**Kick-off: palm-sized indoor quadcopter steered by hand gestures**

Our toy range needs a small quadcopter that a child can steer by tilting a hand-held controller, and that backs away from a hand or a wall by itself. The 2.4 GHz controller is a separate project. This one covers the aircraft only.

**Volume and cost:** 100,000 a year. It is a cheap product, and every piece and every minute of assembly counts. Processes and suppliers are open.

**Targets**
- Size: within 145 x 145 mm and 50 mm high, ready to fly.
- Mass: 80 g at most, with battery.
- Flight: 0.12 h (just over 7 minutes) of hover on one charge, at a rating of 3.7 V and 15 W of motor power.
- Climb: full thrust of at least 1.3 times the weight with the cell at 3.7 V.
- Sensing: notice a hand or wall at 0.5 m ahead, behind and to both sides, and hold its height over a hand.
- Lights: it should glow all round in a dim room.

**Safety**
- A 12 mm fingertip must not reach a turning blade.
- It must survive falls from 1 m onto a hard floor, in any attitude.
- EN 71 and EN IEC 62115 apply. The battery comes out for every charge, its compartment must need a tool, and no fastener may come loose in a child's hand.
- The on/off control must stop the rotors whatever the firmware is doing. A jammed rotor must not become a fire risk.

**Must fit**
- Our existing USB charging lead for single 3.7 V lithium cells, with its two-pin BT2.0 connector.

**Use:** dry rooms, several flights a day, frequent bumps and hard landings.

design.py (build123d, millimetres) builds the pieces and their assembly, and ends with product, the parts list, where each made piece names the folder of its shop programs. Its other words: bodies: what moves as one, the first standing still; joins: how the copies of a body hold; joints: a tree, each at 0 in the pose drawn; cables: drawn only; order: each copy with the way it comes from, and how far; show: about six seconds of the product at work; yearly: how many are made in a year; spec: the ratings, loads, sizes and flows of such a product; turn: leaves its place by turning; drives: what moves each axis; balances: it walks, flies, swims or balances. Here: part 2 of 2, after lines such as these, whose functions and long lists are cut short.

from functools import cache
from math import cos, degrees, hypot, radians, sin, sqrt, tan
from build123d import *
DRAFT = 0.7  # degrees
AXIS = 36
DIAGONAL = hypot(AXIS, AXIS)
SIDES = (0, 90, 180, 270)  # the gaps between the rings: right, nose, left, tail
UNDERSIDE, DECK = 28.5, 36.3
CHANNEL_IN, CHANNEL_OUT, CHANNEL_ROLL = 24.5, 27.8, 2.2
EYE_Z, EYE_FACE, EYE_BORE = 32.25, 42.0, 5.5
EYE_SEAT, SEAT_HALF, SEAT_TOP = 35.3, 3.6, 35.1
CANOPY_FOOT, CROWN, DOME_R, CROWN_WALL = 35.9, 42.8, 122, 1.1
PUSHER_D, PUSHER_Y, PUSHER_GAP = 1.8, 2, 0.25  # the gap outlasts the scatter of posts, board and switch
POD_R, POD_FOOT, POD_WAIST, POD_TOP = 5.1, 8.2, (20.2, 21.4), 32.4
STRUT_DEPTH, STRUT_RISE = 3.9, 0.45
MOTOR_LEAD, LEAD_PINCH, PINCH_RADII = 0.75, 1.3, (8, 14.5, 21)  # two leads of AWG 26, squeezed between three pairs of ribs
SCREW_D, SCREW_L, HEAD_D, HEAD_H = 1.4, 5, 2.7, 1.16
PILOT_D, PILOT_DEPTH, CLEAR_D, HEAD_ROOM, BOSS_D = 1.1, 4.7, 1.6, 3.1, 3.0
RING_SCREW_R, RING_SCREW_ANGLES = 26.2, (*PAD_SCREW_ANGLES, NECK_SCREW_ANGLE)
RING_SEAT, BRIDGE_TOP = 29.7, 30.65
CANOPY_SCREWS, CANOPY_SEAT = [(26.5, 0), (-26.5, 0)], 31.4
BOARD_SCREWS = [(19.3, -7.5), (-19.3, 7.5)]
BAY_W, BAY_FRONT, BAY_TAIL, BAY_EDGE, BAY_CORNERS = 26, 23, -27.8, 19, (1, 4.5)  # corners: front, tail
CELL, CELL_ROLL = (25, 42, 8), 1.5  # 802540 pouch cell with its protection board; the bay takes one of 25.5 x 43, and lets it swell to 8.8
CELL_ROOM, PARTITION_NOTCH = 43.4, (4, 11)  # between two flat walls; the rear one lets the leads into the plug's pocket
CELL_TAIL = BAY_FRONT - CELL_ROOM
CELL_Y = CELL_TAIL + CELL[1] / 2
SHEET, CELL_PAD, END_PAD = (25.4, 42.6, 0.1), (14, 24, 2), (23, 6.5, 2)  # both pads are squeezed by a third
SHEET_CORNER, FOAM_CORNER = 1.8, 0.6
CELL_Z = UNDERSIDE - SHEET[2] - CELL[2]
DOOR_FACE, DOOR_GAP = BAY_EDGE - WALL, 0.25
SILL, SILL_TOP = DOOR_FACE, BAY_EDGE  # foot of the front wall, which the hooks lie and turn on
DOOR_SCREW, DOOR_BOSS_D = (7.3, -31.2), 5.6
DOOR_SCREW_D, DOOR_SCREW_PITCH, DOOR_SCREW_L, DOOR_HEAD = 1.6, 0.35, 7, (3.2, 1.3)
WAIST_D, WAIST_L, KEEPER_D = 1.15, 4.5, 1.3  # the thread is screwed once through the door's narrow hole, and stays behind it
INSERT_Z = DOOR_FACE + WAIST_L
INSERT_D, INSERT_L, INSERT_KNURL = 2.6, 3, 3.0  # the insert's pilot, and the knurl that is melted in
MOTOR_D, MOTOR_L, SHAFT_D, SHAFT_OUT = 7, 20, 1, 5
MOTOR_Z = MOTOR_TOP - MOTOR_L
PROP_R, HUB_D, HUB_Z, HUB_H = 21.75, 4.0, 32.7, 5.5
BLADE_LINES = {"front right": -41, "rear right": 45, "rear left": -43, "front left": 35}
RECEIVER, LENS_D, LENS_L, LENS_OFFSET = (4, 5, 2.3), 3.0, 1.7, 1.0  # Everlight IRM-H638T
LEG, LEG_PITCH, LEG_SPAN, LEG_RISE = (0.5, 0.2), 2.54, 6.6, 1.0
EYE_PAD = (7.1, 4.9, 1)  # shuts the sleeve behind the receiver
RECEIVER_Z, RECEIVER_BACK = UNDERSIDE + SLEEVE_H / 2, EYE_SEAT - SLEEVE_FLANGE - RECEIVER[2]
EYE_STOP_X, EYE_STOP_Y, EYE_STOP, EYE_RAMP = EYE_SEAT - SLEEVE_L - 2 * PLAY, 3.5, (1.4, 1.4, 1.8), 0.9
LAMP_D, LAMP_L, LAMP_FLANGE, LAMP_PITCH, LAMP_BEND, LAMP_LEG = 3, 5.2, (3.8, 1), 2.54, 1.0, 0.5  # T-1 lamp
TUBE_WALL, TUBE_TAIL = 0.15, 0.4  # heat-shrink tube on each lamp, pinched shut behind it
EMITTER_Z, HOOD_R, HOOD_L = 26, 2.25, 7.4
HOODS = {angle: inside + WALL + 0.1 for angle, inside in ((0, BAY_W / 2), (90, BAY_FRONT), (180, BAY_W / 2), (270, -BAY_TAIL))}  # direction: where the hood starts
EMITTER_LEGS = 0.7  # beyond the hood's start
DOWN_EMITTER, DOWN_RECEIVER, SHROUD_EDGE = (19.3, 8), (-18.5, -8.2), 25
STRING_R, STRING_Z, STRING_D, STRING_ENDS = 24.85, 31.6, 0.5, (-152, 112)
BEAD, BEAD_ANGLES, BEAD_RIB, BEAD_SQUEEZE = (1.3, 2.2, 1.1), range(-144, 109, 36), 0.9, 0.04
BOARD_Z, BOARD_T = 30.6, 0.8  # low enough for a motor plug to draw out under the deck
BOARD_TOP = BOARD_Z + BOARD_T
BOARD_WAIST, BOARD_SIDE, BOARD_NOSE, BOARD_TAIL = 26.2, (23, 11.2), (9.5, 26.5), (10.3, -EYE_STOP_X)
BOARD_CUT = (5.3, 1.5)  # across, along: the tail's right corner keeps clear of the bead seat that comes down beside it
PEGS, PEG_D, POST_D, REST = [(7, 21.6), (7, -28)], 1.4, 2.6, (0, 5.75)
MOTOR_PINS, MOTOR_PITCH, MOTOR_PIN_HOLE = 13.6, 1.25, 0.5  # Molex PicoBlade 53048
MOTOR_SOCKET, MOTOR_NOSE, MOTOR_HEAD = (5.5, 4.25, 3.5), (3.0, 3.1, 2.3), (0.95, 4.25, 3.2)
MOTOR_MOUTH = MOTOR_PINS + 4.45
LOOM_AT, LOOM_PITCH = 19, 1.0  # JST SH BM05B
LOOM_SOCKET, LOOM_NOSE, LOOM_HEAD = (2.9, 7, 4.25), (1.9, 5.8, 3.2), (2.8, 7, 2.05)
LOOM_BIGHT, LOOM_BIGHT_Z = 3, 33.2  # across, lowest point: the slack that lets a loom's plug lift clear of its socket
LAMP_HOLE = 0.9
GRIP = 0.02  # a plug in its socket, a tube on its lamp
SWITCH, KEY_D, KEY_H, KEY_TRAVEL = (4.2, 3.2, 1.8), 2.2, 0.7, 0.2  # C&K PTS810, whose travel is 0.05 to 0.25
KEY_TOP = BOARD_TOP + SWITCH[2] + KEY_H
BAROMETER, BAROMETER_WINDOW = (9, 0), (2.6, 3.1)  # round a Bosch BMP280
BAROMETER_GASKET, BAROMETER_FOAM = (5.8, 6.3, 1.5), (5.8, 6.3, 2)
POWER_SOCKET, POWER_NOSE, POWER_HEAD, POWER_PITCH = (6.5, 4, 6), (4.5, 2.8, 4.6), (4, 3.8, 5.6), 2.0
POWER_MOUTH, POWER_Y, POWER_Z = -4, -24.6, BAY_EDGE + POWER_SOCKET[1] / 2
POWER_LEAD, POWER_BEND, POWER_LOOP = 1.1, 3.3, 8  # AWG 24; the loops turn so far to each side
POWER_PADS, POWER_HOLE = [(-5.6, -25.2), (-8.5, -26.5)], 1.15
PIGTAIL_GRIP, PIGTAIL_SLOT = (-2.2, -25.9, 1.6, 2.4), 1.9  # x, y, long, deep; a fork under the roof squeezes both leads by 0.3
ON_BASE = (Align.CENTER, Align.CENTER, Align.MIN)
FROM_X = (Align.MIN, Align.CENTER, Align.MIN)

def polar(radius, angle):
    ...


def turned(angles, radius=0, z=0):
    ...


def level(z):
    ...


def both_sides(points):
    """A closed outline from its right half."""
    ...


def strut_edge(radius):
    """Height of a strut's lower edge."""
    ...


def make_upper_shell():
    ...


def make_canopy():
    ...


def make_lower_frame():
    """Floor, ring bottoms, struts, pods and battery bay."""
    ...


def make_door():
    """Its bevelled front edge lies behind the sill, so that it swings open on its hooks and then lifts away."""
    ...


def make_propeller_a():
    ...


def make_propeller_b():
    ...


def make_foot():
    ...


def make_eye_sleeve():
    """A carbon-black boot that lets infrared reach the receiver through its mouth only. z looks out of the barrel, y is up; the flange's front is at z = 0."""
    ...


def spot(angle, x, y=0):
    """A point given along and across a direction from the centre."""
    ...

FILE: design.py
def board_corners():
    (side_x, side_y), (nose_x, nose_y), (tail_x, tail_y) = BOARD_SIDE, BOARD_NOSE, BOARD_TAIL
    arms = both_sides([(tail_x, tail_x - BOARD_WAIST), (BOARD_WAIST - side_y, -side_y), (side_x, -side_y),
                       (side_x, side_y), (BOARD_WAIST - side_y, side_y), (nose_x, BOARD_WAIST - nose_x), (nose_x, nose_y)])
    return [(tail_x - BOARD_CUT[0], tail_y), (tail_x, tail_y + BOARD_CUT[1]), *arms, (-tail_x, tail_y)]


def board_outline():
    with BuildSketch() as outline:
        Polygon(*board_corners(), align=None)
        fillet(outline.vertices(), 1)
    return outline.sketch


def board_holes():
    """Diameter: places."""
    return {
        CLEAR_D: BOARD_SCREWS + PEGS,
        POWER_HOLE: POWER_PADS,
        MOTOR_PIN_HOLE: [spot(angle + 45, MOTOR_PINS, side * MOTOR_PITCH / 2) for angle in HOODS for side in (-1, 1)],
        LAMP_HOLE: [spot(angle, start + EMITTER_LEGS, side * LAMP_PITCH / 2) for angle, start in HOODS.items() for side in (-1, 1)]
        + [(DOWN_EMITTER[0] + side * LAMP_PITCH / 2, DOWN_EMITTER[1]) for side in (-1, 1)],
    }


def make_flight_board():
    with BuildPart() as board:
        with BuildSketch():
            add(board_outline())
            for diameter, places in board_holes().items():
                with Locations(*places):
                    Circle(diameter / 2, mode=Mode.SUBTRACT)
        extrude(amount=BOARD_T)
    return board.part


def die_cut(size, corner, window=None):
    with BuildPart() as body:
        with BuildSketch():
            RectangleRounded(size[0], size[1], corner)
            if window:
                RectangleRounded(*window, corner, mode=Mode.SUBTRACT)
        extrude(amount=size[2])
    return body.part


def make_insulating_sheet():
    return die_cut(SHEET, SHEET_CORNER)


def make_cell_pad():
    return die_cut(CELL_PAD, SHEET_CORNER)


def make_end_pad():
    """Cushions the cell against the bay's front wall, and takes up the scatter of its length."""
    return die_cut(END_PAD, FOAM_CORNER)


def make_eye_pad():
    """Closed-cell black foam; the receiver's three leads are squeezed past its ends."""
    return die_cut(EYE_PAD, FOAM_CORNER)


def make_barometer_gasket():
    return die_cut(BAROMETER_GASKET, FOAM_CORNER, BAROMETER_WINDOW)


def make_barometer_foam():
    """Open cells let the pressure through and keep the propellers' draught out."""
    return die_cut(BAROMETER_FOAM, FOAM_CORNER)


# ======== bought parts
def make_motor():
    """Can, end plug, and the magnet on its stem with a bush at each end; z = 0 is the end plug's face."""
    can, bush = MOTOR_D / 2, SHAFT_D / 2 + 0.02
    with BuildPart() as body:
        with BuildSketch(Plane.XZ):
            Polygon((0, 0), (can, 0), (can, MOTOR_L - 0.3), (can - 0.3, MOTOR_L), (bush, MOTOR_L), (bush, MOTOR_L - 1.5), (0.7, MOTOR_L - 1.5), (0.7, 6.5), (bush, 6.5), (bush, 5),
                    (2.3, 5), (2.3, MOTOR_L - 3), (1.1, MOTOR_L - 3), (1.1, MOTOR_L - 0.5), (can - 0.4, MOTOR_L - 0.5), (can - 0.4, 2.8), (0.75, 2.8), (0.75, 1), (0, 1), align=None)
        revolve(axis=Axis.Z)
    return body.part


def make_motor_rotor():
    """Shaft, commutator and cup winding."""
    shaft, end = SHAFT_D / 2, MOTOR_L + SHAFT_OUT
    with BuildPart() as body:
        with BuildSketch(Plane.XZ):
            Polygon((0, 1.05), (0.7, 1.05), (0.7, 3.2), (2.9, 3.2), (2.9, MOTOR_L - 2.5), (2.5, MOTOR_L - 2.5), (2.5, 4.4), (0.9, 4.4), (0.9, 4.95), (shaft, 4.95), (shaft, end - 0.15), (shaft - 0.15, end), (0, end), align=None)
        revolve(axis=Axis.Z)
    return body.part


def pan_head_screw(diameter, length, head, tip):
    """head: diameter and height; tip: diameter and length of the point."""
    with BuildPart() as body:
        with BuildSketch(Plane.XZ):
            Polygon((0, -length), (tip[0] / 2, -length), (diameter / 2, tip[1] - length), (diameter / 2, 0), (head[0] / 2, 0), (head[0] / 2, head[1] / 2), (head[0] / 3, head[1]), (0, head[1]), align=None)
        revolve(axis=Axis.Z)
        with BuildSketch(level(head[1])):  # cross recess
            Rectangle(1.6, 0.35)
            Rectangle(0.35, 1.6)
        extrude(amount=-0.7, mode=Mode.SUBTRACT)
    return body.part


def make_screw():
    return pan_head_screw(SCREW_D, SCREW_L, (HEAD_D, HEAD_H), (0.3, 0.8 * SCREW_D))


def make_door_screw():
    with BuildPart() as body:
        add(pan_head_screw(DOOR_SCREW_D, DOOR_SCREW_L, DOOR_HEAD, (1.2, 0.2)))
        with BuildSketch():
            Circle(DOOR_SCREW_D)
            Circle(WAIST_D / 2, mode=Mode.SUBTRACT)
        extrude(amount=-WAIST_L, mode=Mode.SUBTRACT)
    return body.part


def make_insert():
    """Drawn at its pilot's size, without the knurl."""
    with BuildPart() as body:
        with BuildSketch():
            Circle(INSERT_D / 2)
            Circle(DOOR_SCREW_D / 2, mode=Mode.SUBTRACT)
        extrude(amount=-INSERT_L)
    return body.part


def make_cell():
    with BuildPart() as body:
        Box(*CELL, align=ON_BASE)
        fillet(body.edges().filter_by(Axis.Y), CELL_ROLL)
        fillet(body.faces().filter_by(Axis.Y).edges(), 0.8)
    return body.part


def lens(diameter, length):
    with BuildPart() as body:
        with BuildSketch(Plane.XZ):
            with BuildLine():
                tip = RadiusArc((diameter / 2, length - diameter / 2), (0, length), -diameter / 2)
                Polyline(tip @ 1, (0, 0), (diameter / 2, 0), tip @ 0)
            make_face()
        revolve(axis=Axis.Z)
    return body.part


def make_receiver():
    """Looks along z from its back at z = 0, with two gull-wing legs on each side."""
    (width, thick), side, knee, tip = LEG, RECEIVER[0] / 2, RECEIVER[0] / 2 + 0.4, LEG_SPAN / 2
    with BuildPart() as body:
        Box(*RECEIVER, align=ON_BASE)
        with Locations((0, LENS_OFFSET, RECEIVER[2])):
            add(lens(LENS_D, LENS_L))
        for way in (-1, 1):
            with BuildSketch(*(Plane.XZ.offset(row * LEG_PITCH / 2) for row in (-1, 1))):
                Polygon(*((way * x, z) for x, z in ((side, LEG_RISE), (side, LEG_RISE - thick), (knee - thick, LEG_RISE - thick), (knee - thick, 0), (tip, 0), (tip, thick), (knee, thick), (knee, LEG_RISE))), align=None)
            extrude(amount=width / 2, both=True)
    return body.part


def lamp():
    with BuildPart() as body:
        add(lens(LAMP_D, LAMP_L))
        Cylinder(LAMP_FLANGE[0] / 2, LAMP_FLANGE[1], align=ON_BASE)
    return body.part


def make_lamp_tube():
    """As shrunk on a lamp and pinched shut round its legs: light leaves by the front only."""
    body, flange, shoulder = LAMP_D / 2 - GRIP / 2, LAMP_FLANGE[0] / 2 - GRIP / 2, LAMP_FLANGE[1]
    with BuildPart() as tube:
        with BuildSketch(Plane.XZ):
            Polygon((flange, 0), (0, 0), (0, -TUBE_TAIL), (flange - TUBE_WALL, -TUBE_TAIL), (flange + TUBE_WALL, 0), (flange + TUBE_WALL, shoulder + TUBE_WALL),
                    (body + TUBE_WALL, shoulder + 0.5), (body + TUBE_WALL, LAMP_L), (body, LAMP_L), (body, shoulder + 0.4), (flange, shoulder), align=None)
        revolve(axis=Axis.Z)
        with GridLocations(LAMP_PITCH, 0, 2, 1):
            Box(LAMP_LEG, LAMP_LEG, 2 * TUBE_TAIL, mode=Mode.SUBTRACT)
    return tube.part


def make_side_emitter():
    """Shines along x; its legs are bent up through the board at x = 0."""
    with BuildPart() as body:
        with Locations(Plane.YZ.offset(LAMP_BEND)):
            add(lamp())
        with GridLocations(0, LAMP_PITCH, 1, 2), Locations((-LAMP_LEG / 2, 0, -LAMP_LEG / 2)):
            Box(LAMP_BEND + LAMP_LEG / 2, LAMP_LEG, LAMP_LEG, align=FROM_X)
            Box(LAMP_LEG, LAMP_LEG, BOARD_TOP + 0.75 - EMITTER_Z, align=FROM_X)
    return body.part


def make_down_emitter():
    legs = TUBE_TAIL + BOARD_T + 0.5
    with BuildPart() as body:
        add(lamp())
        with Locations((0, 0, -legs)), GridLocations(LAMP_PITCH, 0, 2, 1):
            Box(LAMP_LEG, LAMP_LEG, legs, align=ON_BASE)
    return body.part


def make_light_string():
    """Twin enamelled wire with resin beads, laid round a ring and open at its inboard side; drawn as one strand."""
    start, end = STRING_ENDS
    with BuildPart() as body:
        with BuildSketch(Plane.XZ.rotated((0, 0, start))):
            with Locations((STRING_R, 0)):
                Circle(STRING_D / 2)
        revolve(axis=Axis.Z, revolution_arc=end - start)
        with Locations(*turned(BEAD_ANGLES, CHANNEL_IN + BEAD[0] / 2)):
            Box(*BEAD)
    return body.part


def socket(size, nose):
    """A keyed socket along x with its mouth at x = 0; its shell only, without contacts."""
    with BuildPart() as body:
        Box(*size, align=(Align.MAX, Align.CENTER, Align.CENTER))
        add(plug_nose(nose, -GRIP), mode=Mode.SUBTRACT)
    return body.part


def plug_nose(size, grow=0):
    """Two cut corners let it in one way round only."""
    with BuildPart() as body:
        with BuildSketch(Plane.YZ) as outline:
            Rectangle(size[1] + grow, size[2] + grow)
            chamfer(outline.vertices().group_by(Axis.Y)[-1], 0.5)
        extrude(amount=-size[0])
    return body.part


def plug(nose, head):
    with BuildPart() as body:
        add(plug_nose(nose))
        chamfer(body.faces().sort_by(Axis.X)[0].edges(), 0.2)
        Box(*head, align=(Align.MIN, Align.CENTER, Align.CENTER))
    return body.part


def make_motor_socket():
    with BuildPart() as body:
        add(socket(MOTOR_SOCKET, MOTOR_NOSE))
        with Locations((MOTOR_PINS - MOTOR_MOUTH, 0, -MOTOR_SOCKET[2] / 2)), GridLocations(0, MOTOR_PITCH, 1, 2):
            Box(0.32, 0.32, BOARD_T + 0.6, align=(Align.CENTER, Align.CENTER, Align.MAX))
    return body.part


def make_motor_plug():
    return plug(MOTOR_NOSE, MOTOR_HEAD)


def make_loom_socket():
    return socket(LOOM_SOCKET[::-1], LOOM_NOSE[::-1])


def make_loom_plug():
    return plug(LOOM_NOSE[::-1], LOOM_HEAD[::-1])


def make_battery_socket():
    return socket(POWER_SOCKET, POWER_NOSE)


def make_battery_plug():
    return plug(POWER_NOSE, POWER_HEAD)


def make_switch():
    with BuildPart() as body:
        Box(*SWITCH, align=ON_BASE)
        with Locations((0, 0, SWITCH[2] - 1 - KEY_TRAVEL)):
            Cylinder(KEY_D / 2 + 0.03, 1 + KEY_TRAVEL, align=ON_BASE, mode=Mode.SUBTRACT)
    return body.part


def make_switch_key():
    with BuildPart() as body:
        with Locations((0, 0, SWITCH[2] - 1)):
            Cylinder(KEY_D / 2, 1 + KEY_H, align=ON_BASE)
    return body.part


# ======== places
ROTORS = {"front right": 45, "front left": 135, "rear left": 225, "rear right": 315}  # direction from the centre
HANDS = {"front right": 1, "front left": -1, "rear left": 1, "rear right": -1}
FLIP = Rot(180, 0, 0)
rotor_places = [Rot(0, 0, angle) * Pos(DIAGONAL, 0) for angle in ROTORS.values()]
propeller_places = {name: Pos(*polar(DIAGONAL, angle), HUB_Z) * Rot(0, 0, BLADE_LINES[name]) for name, angle in ROTORS.items()}
motor_mouths = turned(ROTORS.values(), MOTOR_MOUTH, BOARD_TOP + MOTOR_SOCKET[2] / 2)
loom_mouths = [place * Rot(0, -90, 0) for place in turned(SIDES, LOOM_AT, BOARD_TOP + LOOM_SOCKET[2])]
power_mouth = Pos(POWER_MOUTH, POWER_Y, POWER_Z) * Rot(0, 0, 180) * Rot(90, 0, 0)
end_pad_place = Pos(0, BAY_FRONT, BAY_EDGE) * Rot(90 + DRAFT, 0, 0) * Pos(0, CELL_Z + CELL[2] / 2 - BAY_EDGE)
screw_places = [
    *(rotor * seat * FLIP for rotor in rotor_places for seat in turned(RING_SCREW_ANGLES, RING_SCREW_R, RING_SEAT)),
    *(Pos(*at, BOARD_TOP) for at in BOARD_SCREWS),
    *(Pos(*at, CANOPY_SEAT) * FLIP for at in CANOPY_SCREWS),
]
side_emitter_places = [Rot(0, 0, angle) * Pos(start + EMITTER_LEGS, 0, EMITTER_Z) for angle, start in HOODS.items()]
down_emitter_place = Pos(*DOWN_EMITTER, BOARD_Z - TUBE_TAIL) * FLIP


# ======== wiring
# Rails: the cell gives 3.7 V, 4.8 A in hover and 10 A at full thrust, through its own protection board, its plug and the pigtail to J1.
#        U1 makes 3.0 V, 200 mA from it for the controller U2, inertial sensor U3, radio U4, barometer U5 and the five receivers.
# Motors: 1.6 A in hover and 2.5 A at peak each (U2 caps the duty on a full cell), switched by Q1 to Q4 through the resettable fuses F1 to F4,
#        J2 to J5 and two AWG 26 leads up the inboard strut. No brakes or encoders.
# Jam: a blocked rotor draws 7.5 A. U2 sees the cell's voltage drop by 0.35 V and stops all four; if it does not, that motor's 3 A fuse opens in about two seconds.
# Thrust, calculated for 70 g, a 0.37 ohm winding, 0.07 ohm in each motor's line and 0.06 ohm in cell, protection board and plug:
#        the blades carry the weight and the finger hoops' drag at 26,300 rpm and 0.97 mN m. Under load they give 1.51 times the weight at half charge (3.85 V), and 1.42 times at 3.7 V,
#        where the rail stands at 3.14 V, 0.08 V above what U1 needs.
# Side receivers (3 wires) and light strings (2 wires, 30 mA, Q5) share the looms at J6 to J9.
# Side emitters (Q6), the down emitter (Q7) and the down receiver stand on the board.
# Stop: each press of the canopy's button SW1 turns over the latch U7, which alone drives U1's enable. Off, the 3.0 V rail and with it every gate drive is dead,
#        whatever the firmware does, and the pull-downs hold all four motors off. U2 can clear the latch on a flat cell, but cannot hold it.
UP, DOWN, OUT, IN = (0, 0, 1), (0, 0, -1), (1, 0, 0), (-1, 0, 0)


def wire(diameter, colour, place, way):
    turn = Rot(*place.orientation)
    return {"d": diameter, "finish": f"{colour} plastic", "through": [["frame", list((place * Pos(*at)).position), list((turn * Pos(*to)).position)] for at, to in way]}


def motor_lead(place, colour, side):
    """Under the motor, up the pod's groove, along the strut, and through the floor to the plug."""
    y, groove, bend, climb = side * MOTOR_LEAD / 2, POD_R - 0.9, 3 * MOTOR_LEAD, (1, 0, STRUT_RISE)
    along = lambda radius: (radius, y, strut_edge(radius) + 0.7)
    return wire(MOTOR_LEAD, colour, place * Rot(0, 0, 180), [
        ((groove - 2 * bend, 2 * y, MOTOR_Z), DOWN), ((groove - bend, y, MOTOR_Z - bend), OUT), ((groove, y, MOTOR_Z), UP), ((groove, y, strut_edge(groove) - 0.75), UP),
        (along(groove + 1.32), climb), (along(CHANNEL_IN), climb), ((CHANNEL_IN + 3, y, BOARD_TOP - 0.2), (1, 0, 0.8)),
        ((DIAGONAL - MOTOR_MOUTH - MOTOR_HEAD[0], side * MOTOR_PITCH / 2, BOARD_TOP + MOTOR_SOCKET[2] / 2), OUT)])


def loom_start(pin):
    y, top = (pin - 2) * LOOM_PITCH, BOARD_TOP + LOOM_SOCKET[2] + LOOM_HEAD[2]
    return [((LOOM_AT, y, top), UP), ((LOOM_AT + 1.5, y, top + 1.5), OUT)]


def receiver_lead(angle, colour, pin):
    """In a bight behind the socket, then past the canopy's screw boss and the end of the eye's pad, to a leg of the receiver: earth, output, supply."""
    upper, lower = RECEIVER_Z + LEG_PITCH / 2, RECEIVER_Z - LEG_PITCH / 2
    y, past = (-1, 1, 1)[pin] * LEG_SPAN / 2, (-2.4, 2.1, 2.6)[pin]
    (x, across, top), _ = loom_start(pin)[0]
    back, aside, bend = x + LOOM_BIGHT, (across + past) / 2, LOOM_BIGHT / 2
    way = [*loom_start(pin), ((back, across, top), DOWN), ((back, aside, LOOM_BIGHT_Z + bend), DOWN), ((back + bend, aside, LOOM_BIGHT_Z), OUT),
           ((CANOPY_SCREWS[0][0], past, LOOM_BIGHT_Z + bend), (1, past / 10, 0))]
    if pin == 1:
        return wire(0.4, colour, Rot(0, 0, angle), [*way, ((RECEIVER_BACK - 1.4, y, BOARD_TOP + 0.4), OUT), ((RECEIVER_BACK - 0.2, y, lower + 0.25), DOWN)])
    return wire(0.4, colour, Rot(0, 0, angle), [*way, ((EYE_STOP_X, y, upper), OUT), ((RECEIVER_BACK, y, upper), OUT)])


def light_lead(angle, colour, pin):
    """Down the canopy's point and under the deck into the next ring."""
    start, shift = 45 + STRING_ENDS[0], (pin - 3.5) * 0.45
    x, y = polar(STRING_R, start)
    return wire(0.4, colour, Rot(0, 0, angle), [
        *loom_start(pin), ((LOOM_AT + 4 - shift, 2.2 + shift, CANOPY_FOOT + 0.6), (0.1, 0.3, -1)), ((LOOM_AT + 4.2 - shift, 6.5, BOARD_TOP + 1.6), (0, 1, -0.25)),
        ((AXIS + x - 3, AXIS + y, STRING_Z + 0.5 + shift), (1, 0.25, -0.25)), ((AXIS + x, AXIS + y, STRING_Z + shift / 3), (*polar(1, start + 90), 0))])


def power_leads(colour, side, pad):
    """The cell's lead, 28 long, and the board's pigtail, 25 long beyond its grip: with the cell lifted out, the socket hangs 14 clear of the bay, where both halves can be held."""
    pin, top, middle = POWER_Y + side * POWER_PITCH / 2, POWER_Z + 2 * POWER_BEND, POWER_Z + POWER_BEND
    near, far = CELL_TAIL - 2.3 + side * 0.6, PIGTAIL_GRIP[1] + side * PIGTAIL_SLOT / 4
    tab = sum(PARTITION_NOTCH) / 2 + 1.3 - side
    return [wire(POWER_LEAD, colour, Location(), [
                ((tab, CELL_TAIL, top - 1), (-1, -1.5, 0.2)), ((tab - 6, near, top), IN), ((-POWER_LOOP, near, top), IN),
                ((-POWER_LOOP - POWER_BEND, (near + pin) / 2, middle), (0, pin - near, -2 * POWER_BEND)), ((POWER_MOUTH - POWER_HEAD[0], pin, POWER_Z), OUT)]),
            wire(POWER_LEAD, colour, Location(), [
                ((*pad, BOARD_TOP), DOWN), ((*pad, top + POWER_BEND), DOWN), ((pad[0] + POWER_BEND, far, top), OUT), ((POWER_LOOP, far, top), OUT),
                ((POWER_LOOP + POWER_BEND, (far + pin) / 2, middle), (0, pin - far, -2 * POWER_BEND)), ((POWER_LOOP, pin, POWER_Z), IN), ((POWER_MOUTH + POWER_SOCKET[0], pin, POWER_Z), IN)])]


LEAD_COLOURS = {1: ("white", "black"), -1: ("red", "blue")}
cables = [
    *(motor_lead(place, colour, side) for name, place in zip(ROTORS, rotor_places) for colour, side in zip(LEAD_COLOURS[HANDS[name]], (1, -1))),
    *(receiver_lead(angle, colour, pin) for angle in SIDES for pin, colour in enumerate(("black", "white", "red"))),
    *(light_lead(angle, colour, pin) for angle in SIDES for pin, colour in ((3, "blue"), (4, "red"))),
    *power_leads("red", 1, POWER_PADS[0]),
    *power_leads("black", -1, POWER_PADS[1]),
]


# ======== the product
def copies(name, numbers=range(1, 5)):
    return [f"{name}-{n}" for n in numbers]


def made(folder, material, finish):
    return {"folder": folder, "material": material, "finish": finish}


def bought(name, finish, grams, **more):
    return {"bought": name, "finish": finish, "grams": grams, **more}


def put(names, way, travel):
    return {"put": names, "from": list(way), "travel": travel}


YELLOW, BLACK, WHITE = "#ffdf10 plastic", "#2a2a2e plastic", "#f0ece0 plastic"
MOTOR_NAME, SWITCH_NAME = "coreless brushed motor 7 x 20, 3.7 V 2.5 A, 55000 rpm, AWG 26 leads", "tactile switch PTS810, 1.6 N"
PROPELLERS = {"front right": "Propeller A-1", "front left": "Propeller B-1", "rear left": "Propeller A-2", "rear right": "Propeller B-2"}
EMITTERS = [*copies("Side emitter"), "Down emitter-1"]
ON_BOARD = [*copies("Motor socket"), *copies("Loom socket"), *EMITTERS, "IR receiver-5", "Power switch-1"]
RATED, PEAK, RPM = 0.00097, 0.0015, 55000  # N m at 1.6 A and 2.5 A, from 0.64 mN m an ampere less friction; speed without load


def spin(turns, right=1, rear=1):
    """All rotors, each its own way; a side that runs faster tilts the aircraft."""
    return {name: HANDS[name] * 360 * (turns + right * ("right" in name) + rear * ("rear" in name)) for name in ROTORS}


product = {
    "name": "Mini gesture-controlled quadcopter",
    "yearly": 100000,
    "balances": True,
    "pieces": {
        "Lower frame": made("lower_frame", "ABS", YELLOW),
        "Upper shell": made("upper_shell", "ABS", YELLOW),
        "Canopy": made("canopy", "ABS", YELLOW),
        "Battery door": made("battery_door", "ABS", YELLOW),
        "Propeller A": made("propeller_a", "PA6", BLACK),
        "Propeller B": made("propeller_b", "PA6", BLACK),
        "Foot": made("foot", "TPE", "black rubber"),
        "Eye sleeve": made("eye_sleeve", "TPE", "black rubber"),
        "Eye pad": made("eye_pad", "foam", "black foam"),
        "Flight board": made("flight_board", "FR4", "green"),
        "Barometer gasket": made("barometer_gasket", "foam", "black foam"),
        "Barometer foam": made("barometer_foam", "foam", "black foam"),
        "Cell pad": made("cell_pad", "foam", "black foam"),
        "End pad": made("end_pad", "foam", "black foam"),
        "Insulating sheet": made("insulating_sheet", "PET", "clear"),
        "Motor": bought(MOTOR_NAME, "nickel", 2.6),
        "Motor rotor": bought(MOTOR_NAME, "copper", 0.4),
        "Battery": bought("lithium polymer battery 802540, 3.7 V 600 mAh 30C, with protection board and thermistor", "aluminium", 16),
        "Battery plug": bought("keyed battery plug BT2.0, 2 pins, 9 A, 15 A in bursts", WHITE, 0.2),
        "Battery socket": bought("keyed battery socket BT2.0 on a pigtail, 2 pins, 9 A, 15 A in bursts", WHITE, 0.3),
        "IR receiver": bought("infrared receiver Everlight IRM-H638T, 38 kHz, 3 V", "#1a0c10 plastic", 0.12),
        "Side emitter": bought("infrared LED 940 nm, T-1, 1.3 V 50 mA, legs bent square", "#5a6a88 plastic", 0.1),
        "Down emitter": bought("infrared LED 940 nm, T-1, 1.3 V 50 mA", "#5a6a88 plastic", 0.08),
        "Lamp tube": bought("heat-shrink tube 4.8, thin wall, 7 long, opaque to infrared", "black rubber", 0.01),
        "Light string": bought("LED light string, 8 white beads, 3 V 30 mA", "clear", 0.12, flexible=True),
        "Motor socket": bought("socket Molex PicoBlade 53048, 2 pins, 2.5 A", WHITE, 0.08),
        "Motor plug": bought("plug Molex PicoBlade 51021, 2 pins, 2.5 A", WHITE, 0.04),
        "Loom socket": bought("socket JST SH BM05B, 5 pins, 1 A", WHITE, 0.12),
        "Loom plug": bought("plug JST SHR-05V, 5 pins, 1 A", WHITE, 0.06),
        "Power switch": bought(SWITCH_NAME, "nickel", 0.04),
        "Switch key": bought(SWITCH_NAME, BLACK, 0.01),
        "Screw": {"bought": f"TAPPING {SCREW_D}x{SCREW_L}", "finish": "nickel"},
        "Door screw": {"bought": f"captive pan head screw M{DOOR_SCREW_D}x{DOOR_SCREW_L}, cross recess, waisted to {WAIST_D}", "finish": "nickel", "material": "steel",
                       "threads": [{"male": True, "d": DOOR_SCREW_D, "pitch": DOOR_SCREW_PITCH, "from": [0, 0, -WAIST_L], "to": [0, 0, -DOOR_SCREW_L]}]},
        "Insert": {"bought": f"INSERT M{DOOR_SCREW_D}x{INSERT_L}", "finish": "brass"},
    },
    "bodies": {"frame": ["Lower frame-1"], **{f"{name} rotor": [f"Motor rotor-{n}", PROPELLERS[name]] for n, name in enumerate(ROTORS, 1)}, "key": ["Switch key-1"]},
    "joins": [
        *([motor, "Lower frame-1", "press"] for motor in copies("Motor")),
        *([foot, "Lower frame-1", "snap"] for foot in copies("Foot")),
        *([f"IR receiver-{n}", f"Eye sleeve-{n}", "press"] for n in range(1, 5)),
        *([part, "Upper shell-1", "press"] for part in (*copies("Eye sleeve"), *copies("Light string"))),
        *([PROPELLERS[name], f"Motor rotor-{n}", "press"] for n, name in enumerate(ROTORS, 1)),
        *([part, "Flight board-1", "solder"] for part in ON_BOARD),
        ["Insert-1", "Lower frame-1", "press"],  # knurled and melted in
        *([f"Lamp tube-{n}", emitter, "press"] for n, emitter in enumerate(EMITTERS, 1)),  # shrunk on with hot air
        # The plugs are held by their contacts' springs and friction locks
        *([f"{kind} plug-{n}", f"{kind} socket-{n}", "press"] for kind in ("Motor", "Loom") for n in range(1, 5)),
        ["Battery plug-1", "Battery socket-1", "press"],
        # The foams and the sheet are self-adhesive, the barometer's cover only round its rim
        *([f"Eye pad-{n}", f"IR receiver-{n}", "glue"] for n in range(1, 5)),
        ["Insulating sheet-1", "Lower frame-1", "glue"],
        ["End pad-1", "Lower frame-1", "glue"],
        ["Barometer gasket-1", "Flight board-1", "glue"],
        ["Barometer foam-1", "Barometer gasket-1", "glue"],
        ["Cell pad-1", "Battery door-1", "glue"],
    ],
    "joints": [
        *({"name": name, "type": "hinge", "on": "frame", "moves": f"{name} rotor", "at": [*polar(DIAGONAL, angle), POD_TOP], "axis": UP} for name, angle in ROTORS.items()),
        {"name": "key", "type": "slide", "on": "frame", "moves": "key", "at": [0, PUSHER_Y, KEY_TOP], "axis": DOWN, "range": [0, KEY_TRAVEL]},
    ],
    "drives": [{"joint": name, "by": [f"Motor-{n}", f"Motor rotor-{n}"], "rated": RATED, "peak": PEAK, "speed": RPM * 6} for n, name in enumerate(ROTORS, 1)],
    "cables": cables,
    "order": [
        {"put": ["Lower frame-1"]},
        put(["Insert-1"], DOWN, 10),
        *(put([f"Motor-{n}", f"Motor rotor-{n}"], DOWN, 35) for n in range(1, 5)),
        put(copies("Foot"), DOWN, 10),
        {"group": "board", "steps": [
            {"put": ["Flight board-1"]},
            put([*copies("Motor socket"), *copies("Loom socket")], UP, 10),
            put(["Power switch-1", "Switch key-1"], UP, 10),
            put([*EMITTERS, "IR receiver-5"], DOWN, 10),
            *(put([f"Lamp tube-{n}"], (*polar(1, angle), 0), 8) for n, angle in enumerate(HOODS, 1)),
            put(["Lamp tube-5"], DOWN, 8),
            put(["Barometer gasket-1"], UP, 10),
            put(["Barometer foam-1"], UP, 10)]},
        put(["@board"], UP, 20),  # its pigtail drops through the roof, and is pressed up into the fork
        put(copies("Screw", (13, 14)), UP, 15),
        *({"put": [f"Motor plug-{n}"], "path": [[*polar(MOTOR_NOSE[0] + 0.5, angle), 0], [0, 0, 15]]} for n, angle in enumerate(ROTORS.values(), 1)),
        put(list(PROPELLERS.values()), UP, 10),
        *({"group": f"eye {n}", "steps": [{"put": [f"Eye sleeve-{n}"]}, *(put([f"{part}-{n}"], (*polar(-1, angle), 0), 10) for part in ("IR receiver", "Eye pad"))]} for n, angle in enumerate(SIDES, 1)),
        {"group": "top", "steps": [
            {"put": ["Upper shell-1"]},
            *({"put": [f"@eye {n}"], "path": [[*polar(EYE_SEAT - EYE_FACE - 0.5, angle), 0], [0, 0, -12]]} for n, angle in enumerate(SIDES, 1)),
            put(copies("Light string"), DOWN, 15)]},
        put(["@top"], UP, 25),
        put(copies("Screw", range(1, 13)), DOWN, 30),
        put(copies("Loom plug"), UP, 15),
        put(["Canopy-1"], UP, 15),
        put(copies("Screw", (15, 16)), DOWN, 30),
        put(["Insulating sheet-1"], DOWN, 25),
        {"put": ["End pad-1"], "path": [[0, -3, 0], [0, 0, -20]]},
        # The socket has hung on the board's pigtail since the board went in; it is plugged below the bay and stowed after the cell
        {"group": "power", "steps": [{"put": ["Battery socket-1"]}, put(["Battery plug-1"], IN, 10)]},
        put(["Battery-1"], DOWN, 25),
        put(["@power"], DOWN, 20),
        {"group": "door", "steps": [{"put": ["Battery door-1"]}, put(["Cell pad-1"], UP, 10)]},
        {"put": ["@door"], "turn": {"at": [0, BAY_FRONT, SILL_TOP], "axis": [1, 0, 0], "angle": 20}, "path": [[0, *polar(-3, 20)], [0, 0, -20]]},
        put(["Door screw-1"], DOWN, 20),  # it forms its thread through the door's narrow hole, and is captive from then on
    ],
    "show": [
        {"move": {"key": KEY_TRAVEL}, "seconds": 0.3},
        {"light": True, "seconds": 0.2},
        {"move": {"key": 0}, "seconds": 0.3},
        {"move": spin(2, 0, 0), "seconds": 1.2, "steady": True},
        {"move": spin(6, 0, 1), "seconds": 1.4, "steady": True},
        {"move": spin(10, 1, 1), "seconds": 1.4, "steady": True},
        {"move": spin(13, 1, 1), "seconds": 1.2, "steady": True},
    ],
    "spec": {
        "size": [130, 130, 43],
        "grams": 61,
        "volts": 3.7,
        "watts": 15,
        "run_hours": 0.12,
    },
}

if __name__ == "__main__":
    motor, rotor, foot, sleeve, receiver, screw = make_motor(), make_motor_rotor(), make_foot(), make_eye_sleeve(), make_receiver(), make_screw()
    propeller_a, propeller_b, emitter, tube, string = make_propeller_a(), make_propeller_b(), make_side_emitter(), make_lamp_tube(), make_light_string()
    motor_socket, motor_plug, loom_socket, loom_plug = make_motor_socket(), make_motor_plug(), make_loom_socket(), make_loom_plug()
    outward, eye_pad = Plane.YZ.location, make_eye_pad()

    assembly = Compound(children=[
        Location() * make_lower_frame(),  # Lower frame-1
        Location() * make_upper_shell(),  # Upper shell-1
        Location() * make_canopy(),  # Canopy-1
        Location() * make_door(),  # Battery door-1
        *[place * Pos(0, 0, MOTOR_Z) * motor for place in rotor_places],  # Motor
        *[place * Pos(0, 0, MOTOR_Z) * rotor for place in rotor_places],  # Motor rotor
        *[propeller_places[name] * propeller_a for name in ROTORS if HANDS[name] > 0],  # Propeller A
        *[propeller_places[name] * propeller_b for name in ROTORS if HANDS[name] < 0],  # Propeller B
        *[place * foot for place in rotor_places],  # Foot
        *[place * outward * sleeve for place in turned(SIDES, EYE_SEAT, EYE_Z)],  # Eye sleeve
        *[place * outward * receiver for place in turned(SIDES, RECEIVER_BACK, RECEIVER_Z)],  # IR receiver
        Pos(*DOWN_RECEIVER, BOARD_Z) * Rot(0, 180, 0) * receiver,  # IR receiver-5
        *[place * outward * eye_pad for place in turned(SIDES, RECEIVER_BACK - EYE_PAD[2], RECEIVER_Z)],  # Eye pad
        *[place * emitter for place in side_emitter_places],  # Side emitter
        down_emitter_place * make_down_emitter(),  # Down emitter-1
        *[place * Pos(LAMP_BEND, 0) * outward * tube for place in side_emitter_places],  # Lamp tube
        down_emitter_place * tube,  # Lamp tube-5
        *[place * Pos(0, 0, STRING_Z) * string for place in rotor_places],  # Light string
        Pos(0, 0, BOARD_Z) * make_flight_board(),  # Flight board-1
        Pos(*BAROMETER, BOARD_TOP) * make_barometer_gasket(),  # Barometer gasket-1
        Pos(*BAROMETER, BOARD_TOP + BAROMETER_GASKET[2]) * make_barometer_foam(),  # Barometer foam-1
        Pos(0, PUSHER_Y, BOARD_TOP) * make_switch(),  # Power switch-1
        Pos(0, PUSHER_Y, BOARD_TOP) * make_switch_key(),  # Switch key-1
        *[place * motor_socket for place in motor_mouths],  # Motor socket
        *[place * motor_plug for place in motor_mouths],  # Motor plug
        *[place * loom_socket for place in loom_mouths],  # Loom socket
        *[place * loom_plug for place in loom_mouths],  # Loom plug
        Pos(0, CELL_TAIL + CELL_ROOM / 2, UNDERSIDE - SHEET[2]) * make_insulating_sheet(),  # Insulating sheet-1
        Pos(0, CELL_Y, CELL_Z) * make_cell(),  # Battery-1
        power_mouth * make_battery_socket(),  # Battery socket-1
        power_mouth * make_battery_plug(),  # Battery plug-1
        Pos(0, CELL_Y, BAY_EDGE) * make_cell_pad(),  # Cell pad-1
        end_pad_place * make_end_pad(),  # End pad-1
        *[place * screw for place in screw_places],  # Screw
        Pos(*DOOR_SCREW, INSERT_Z) * FLIP * make_insert(),  # Insert-1
        Pos(*DOOR_SCREW, DOOR_FACE) * FLIP * make_door_screw(),  # Door screw-1
    ])
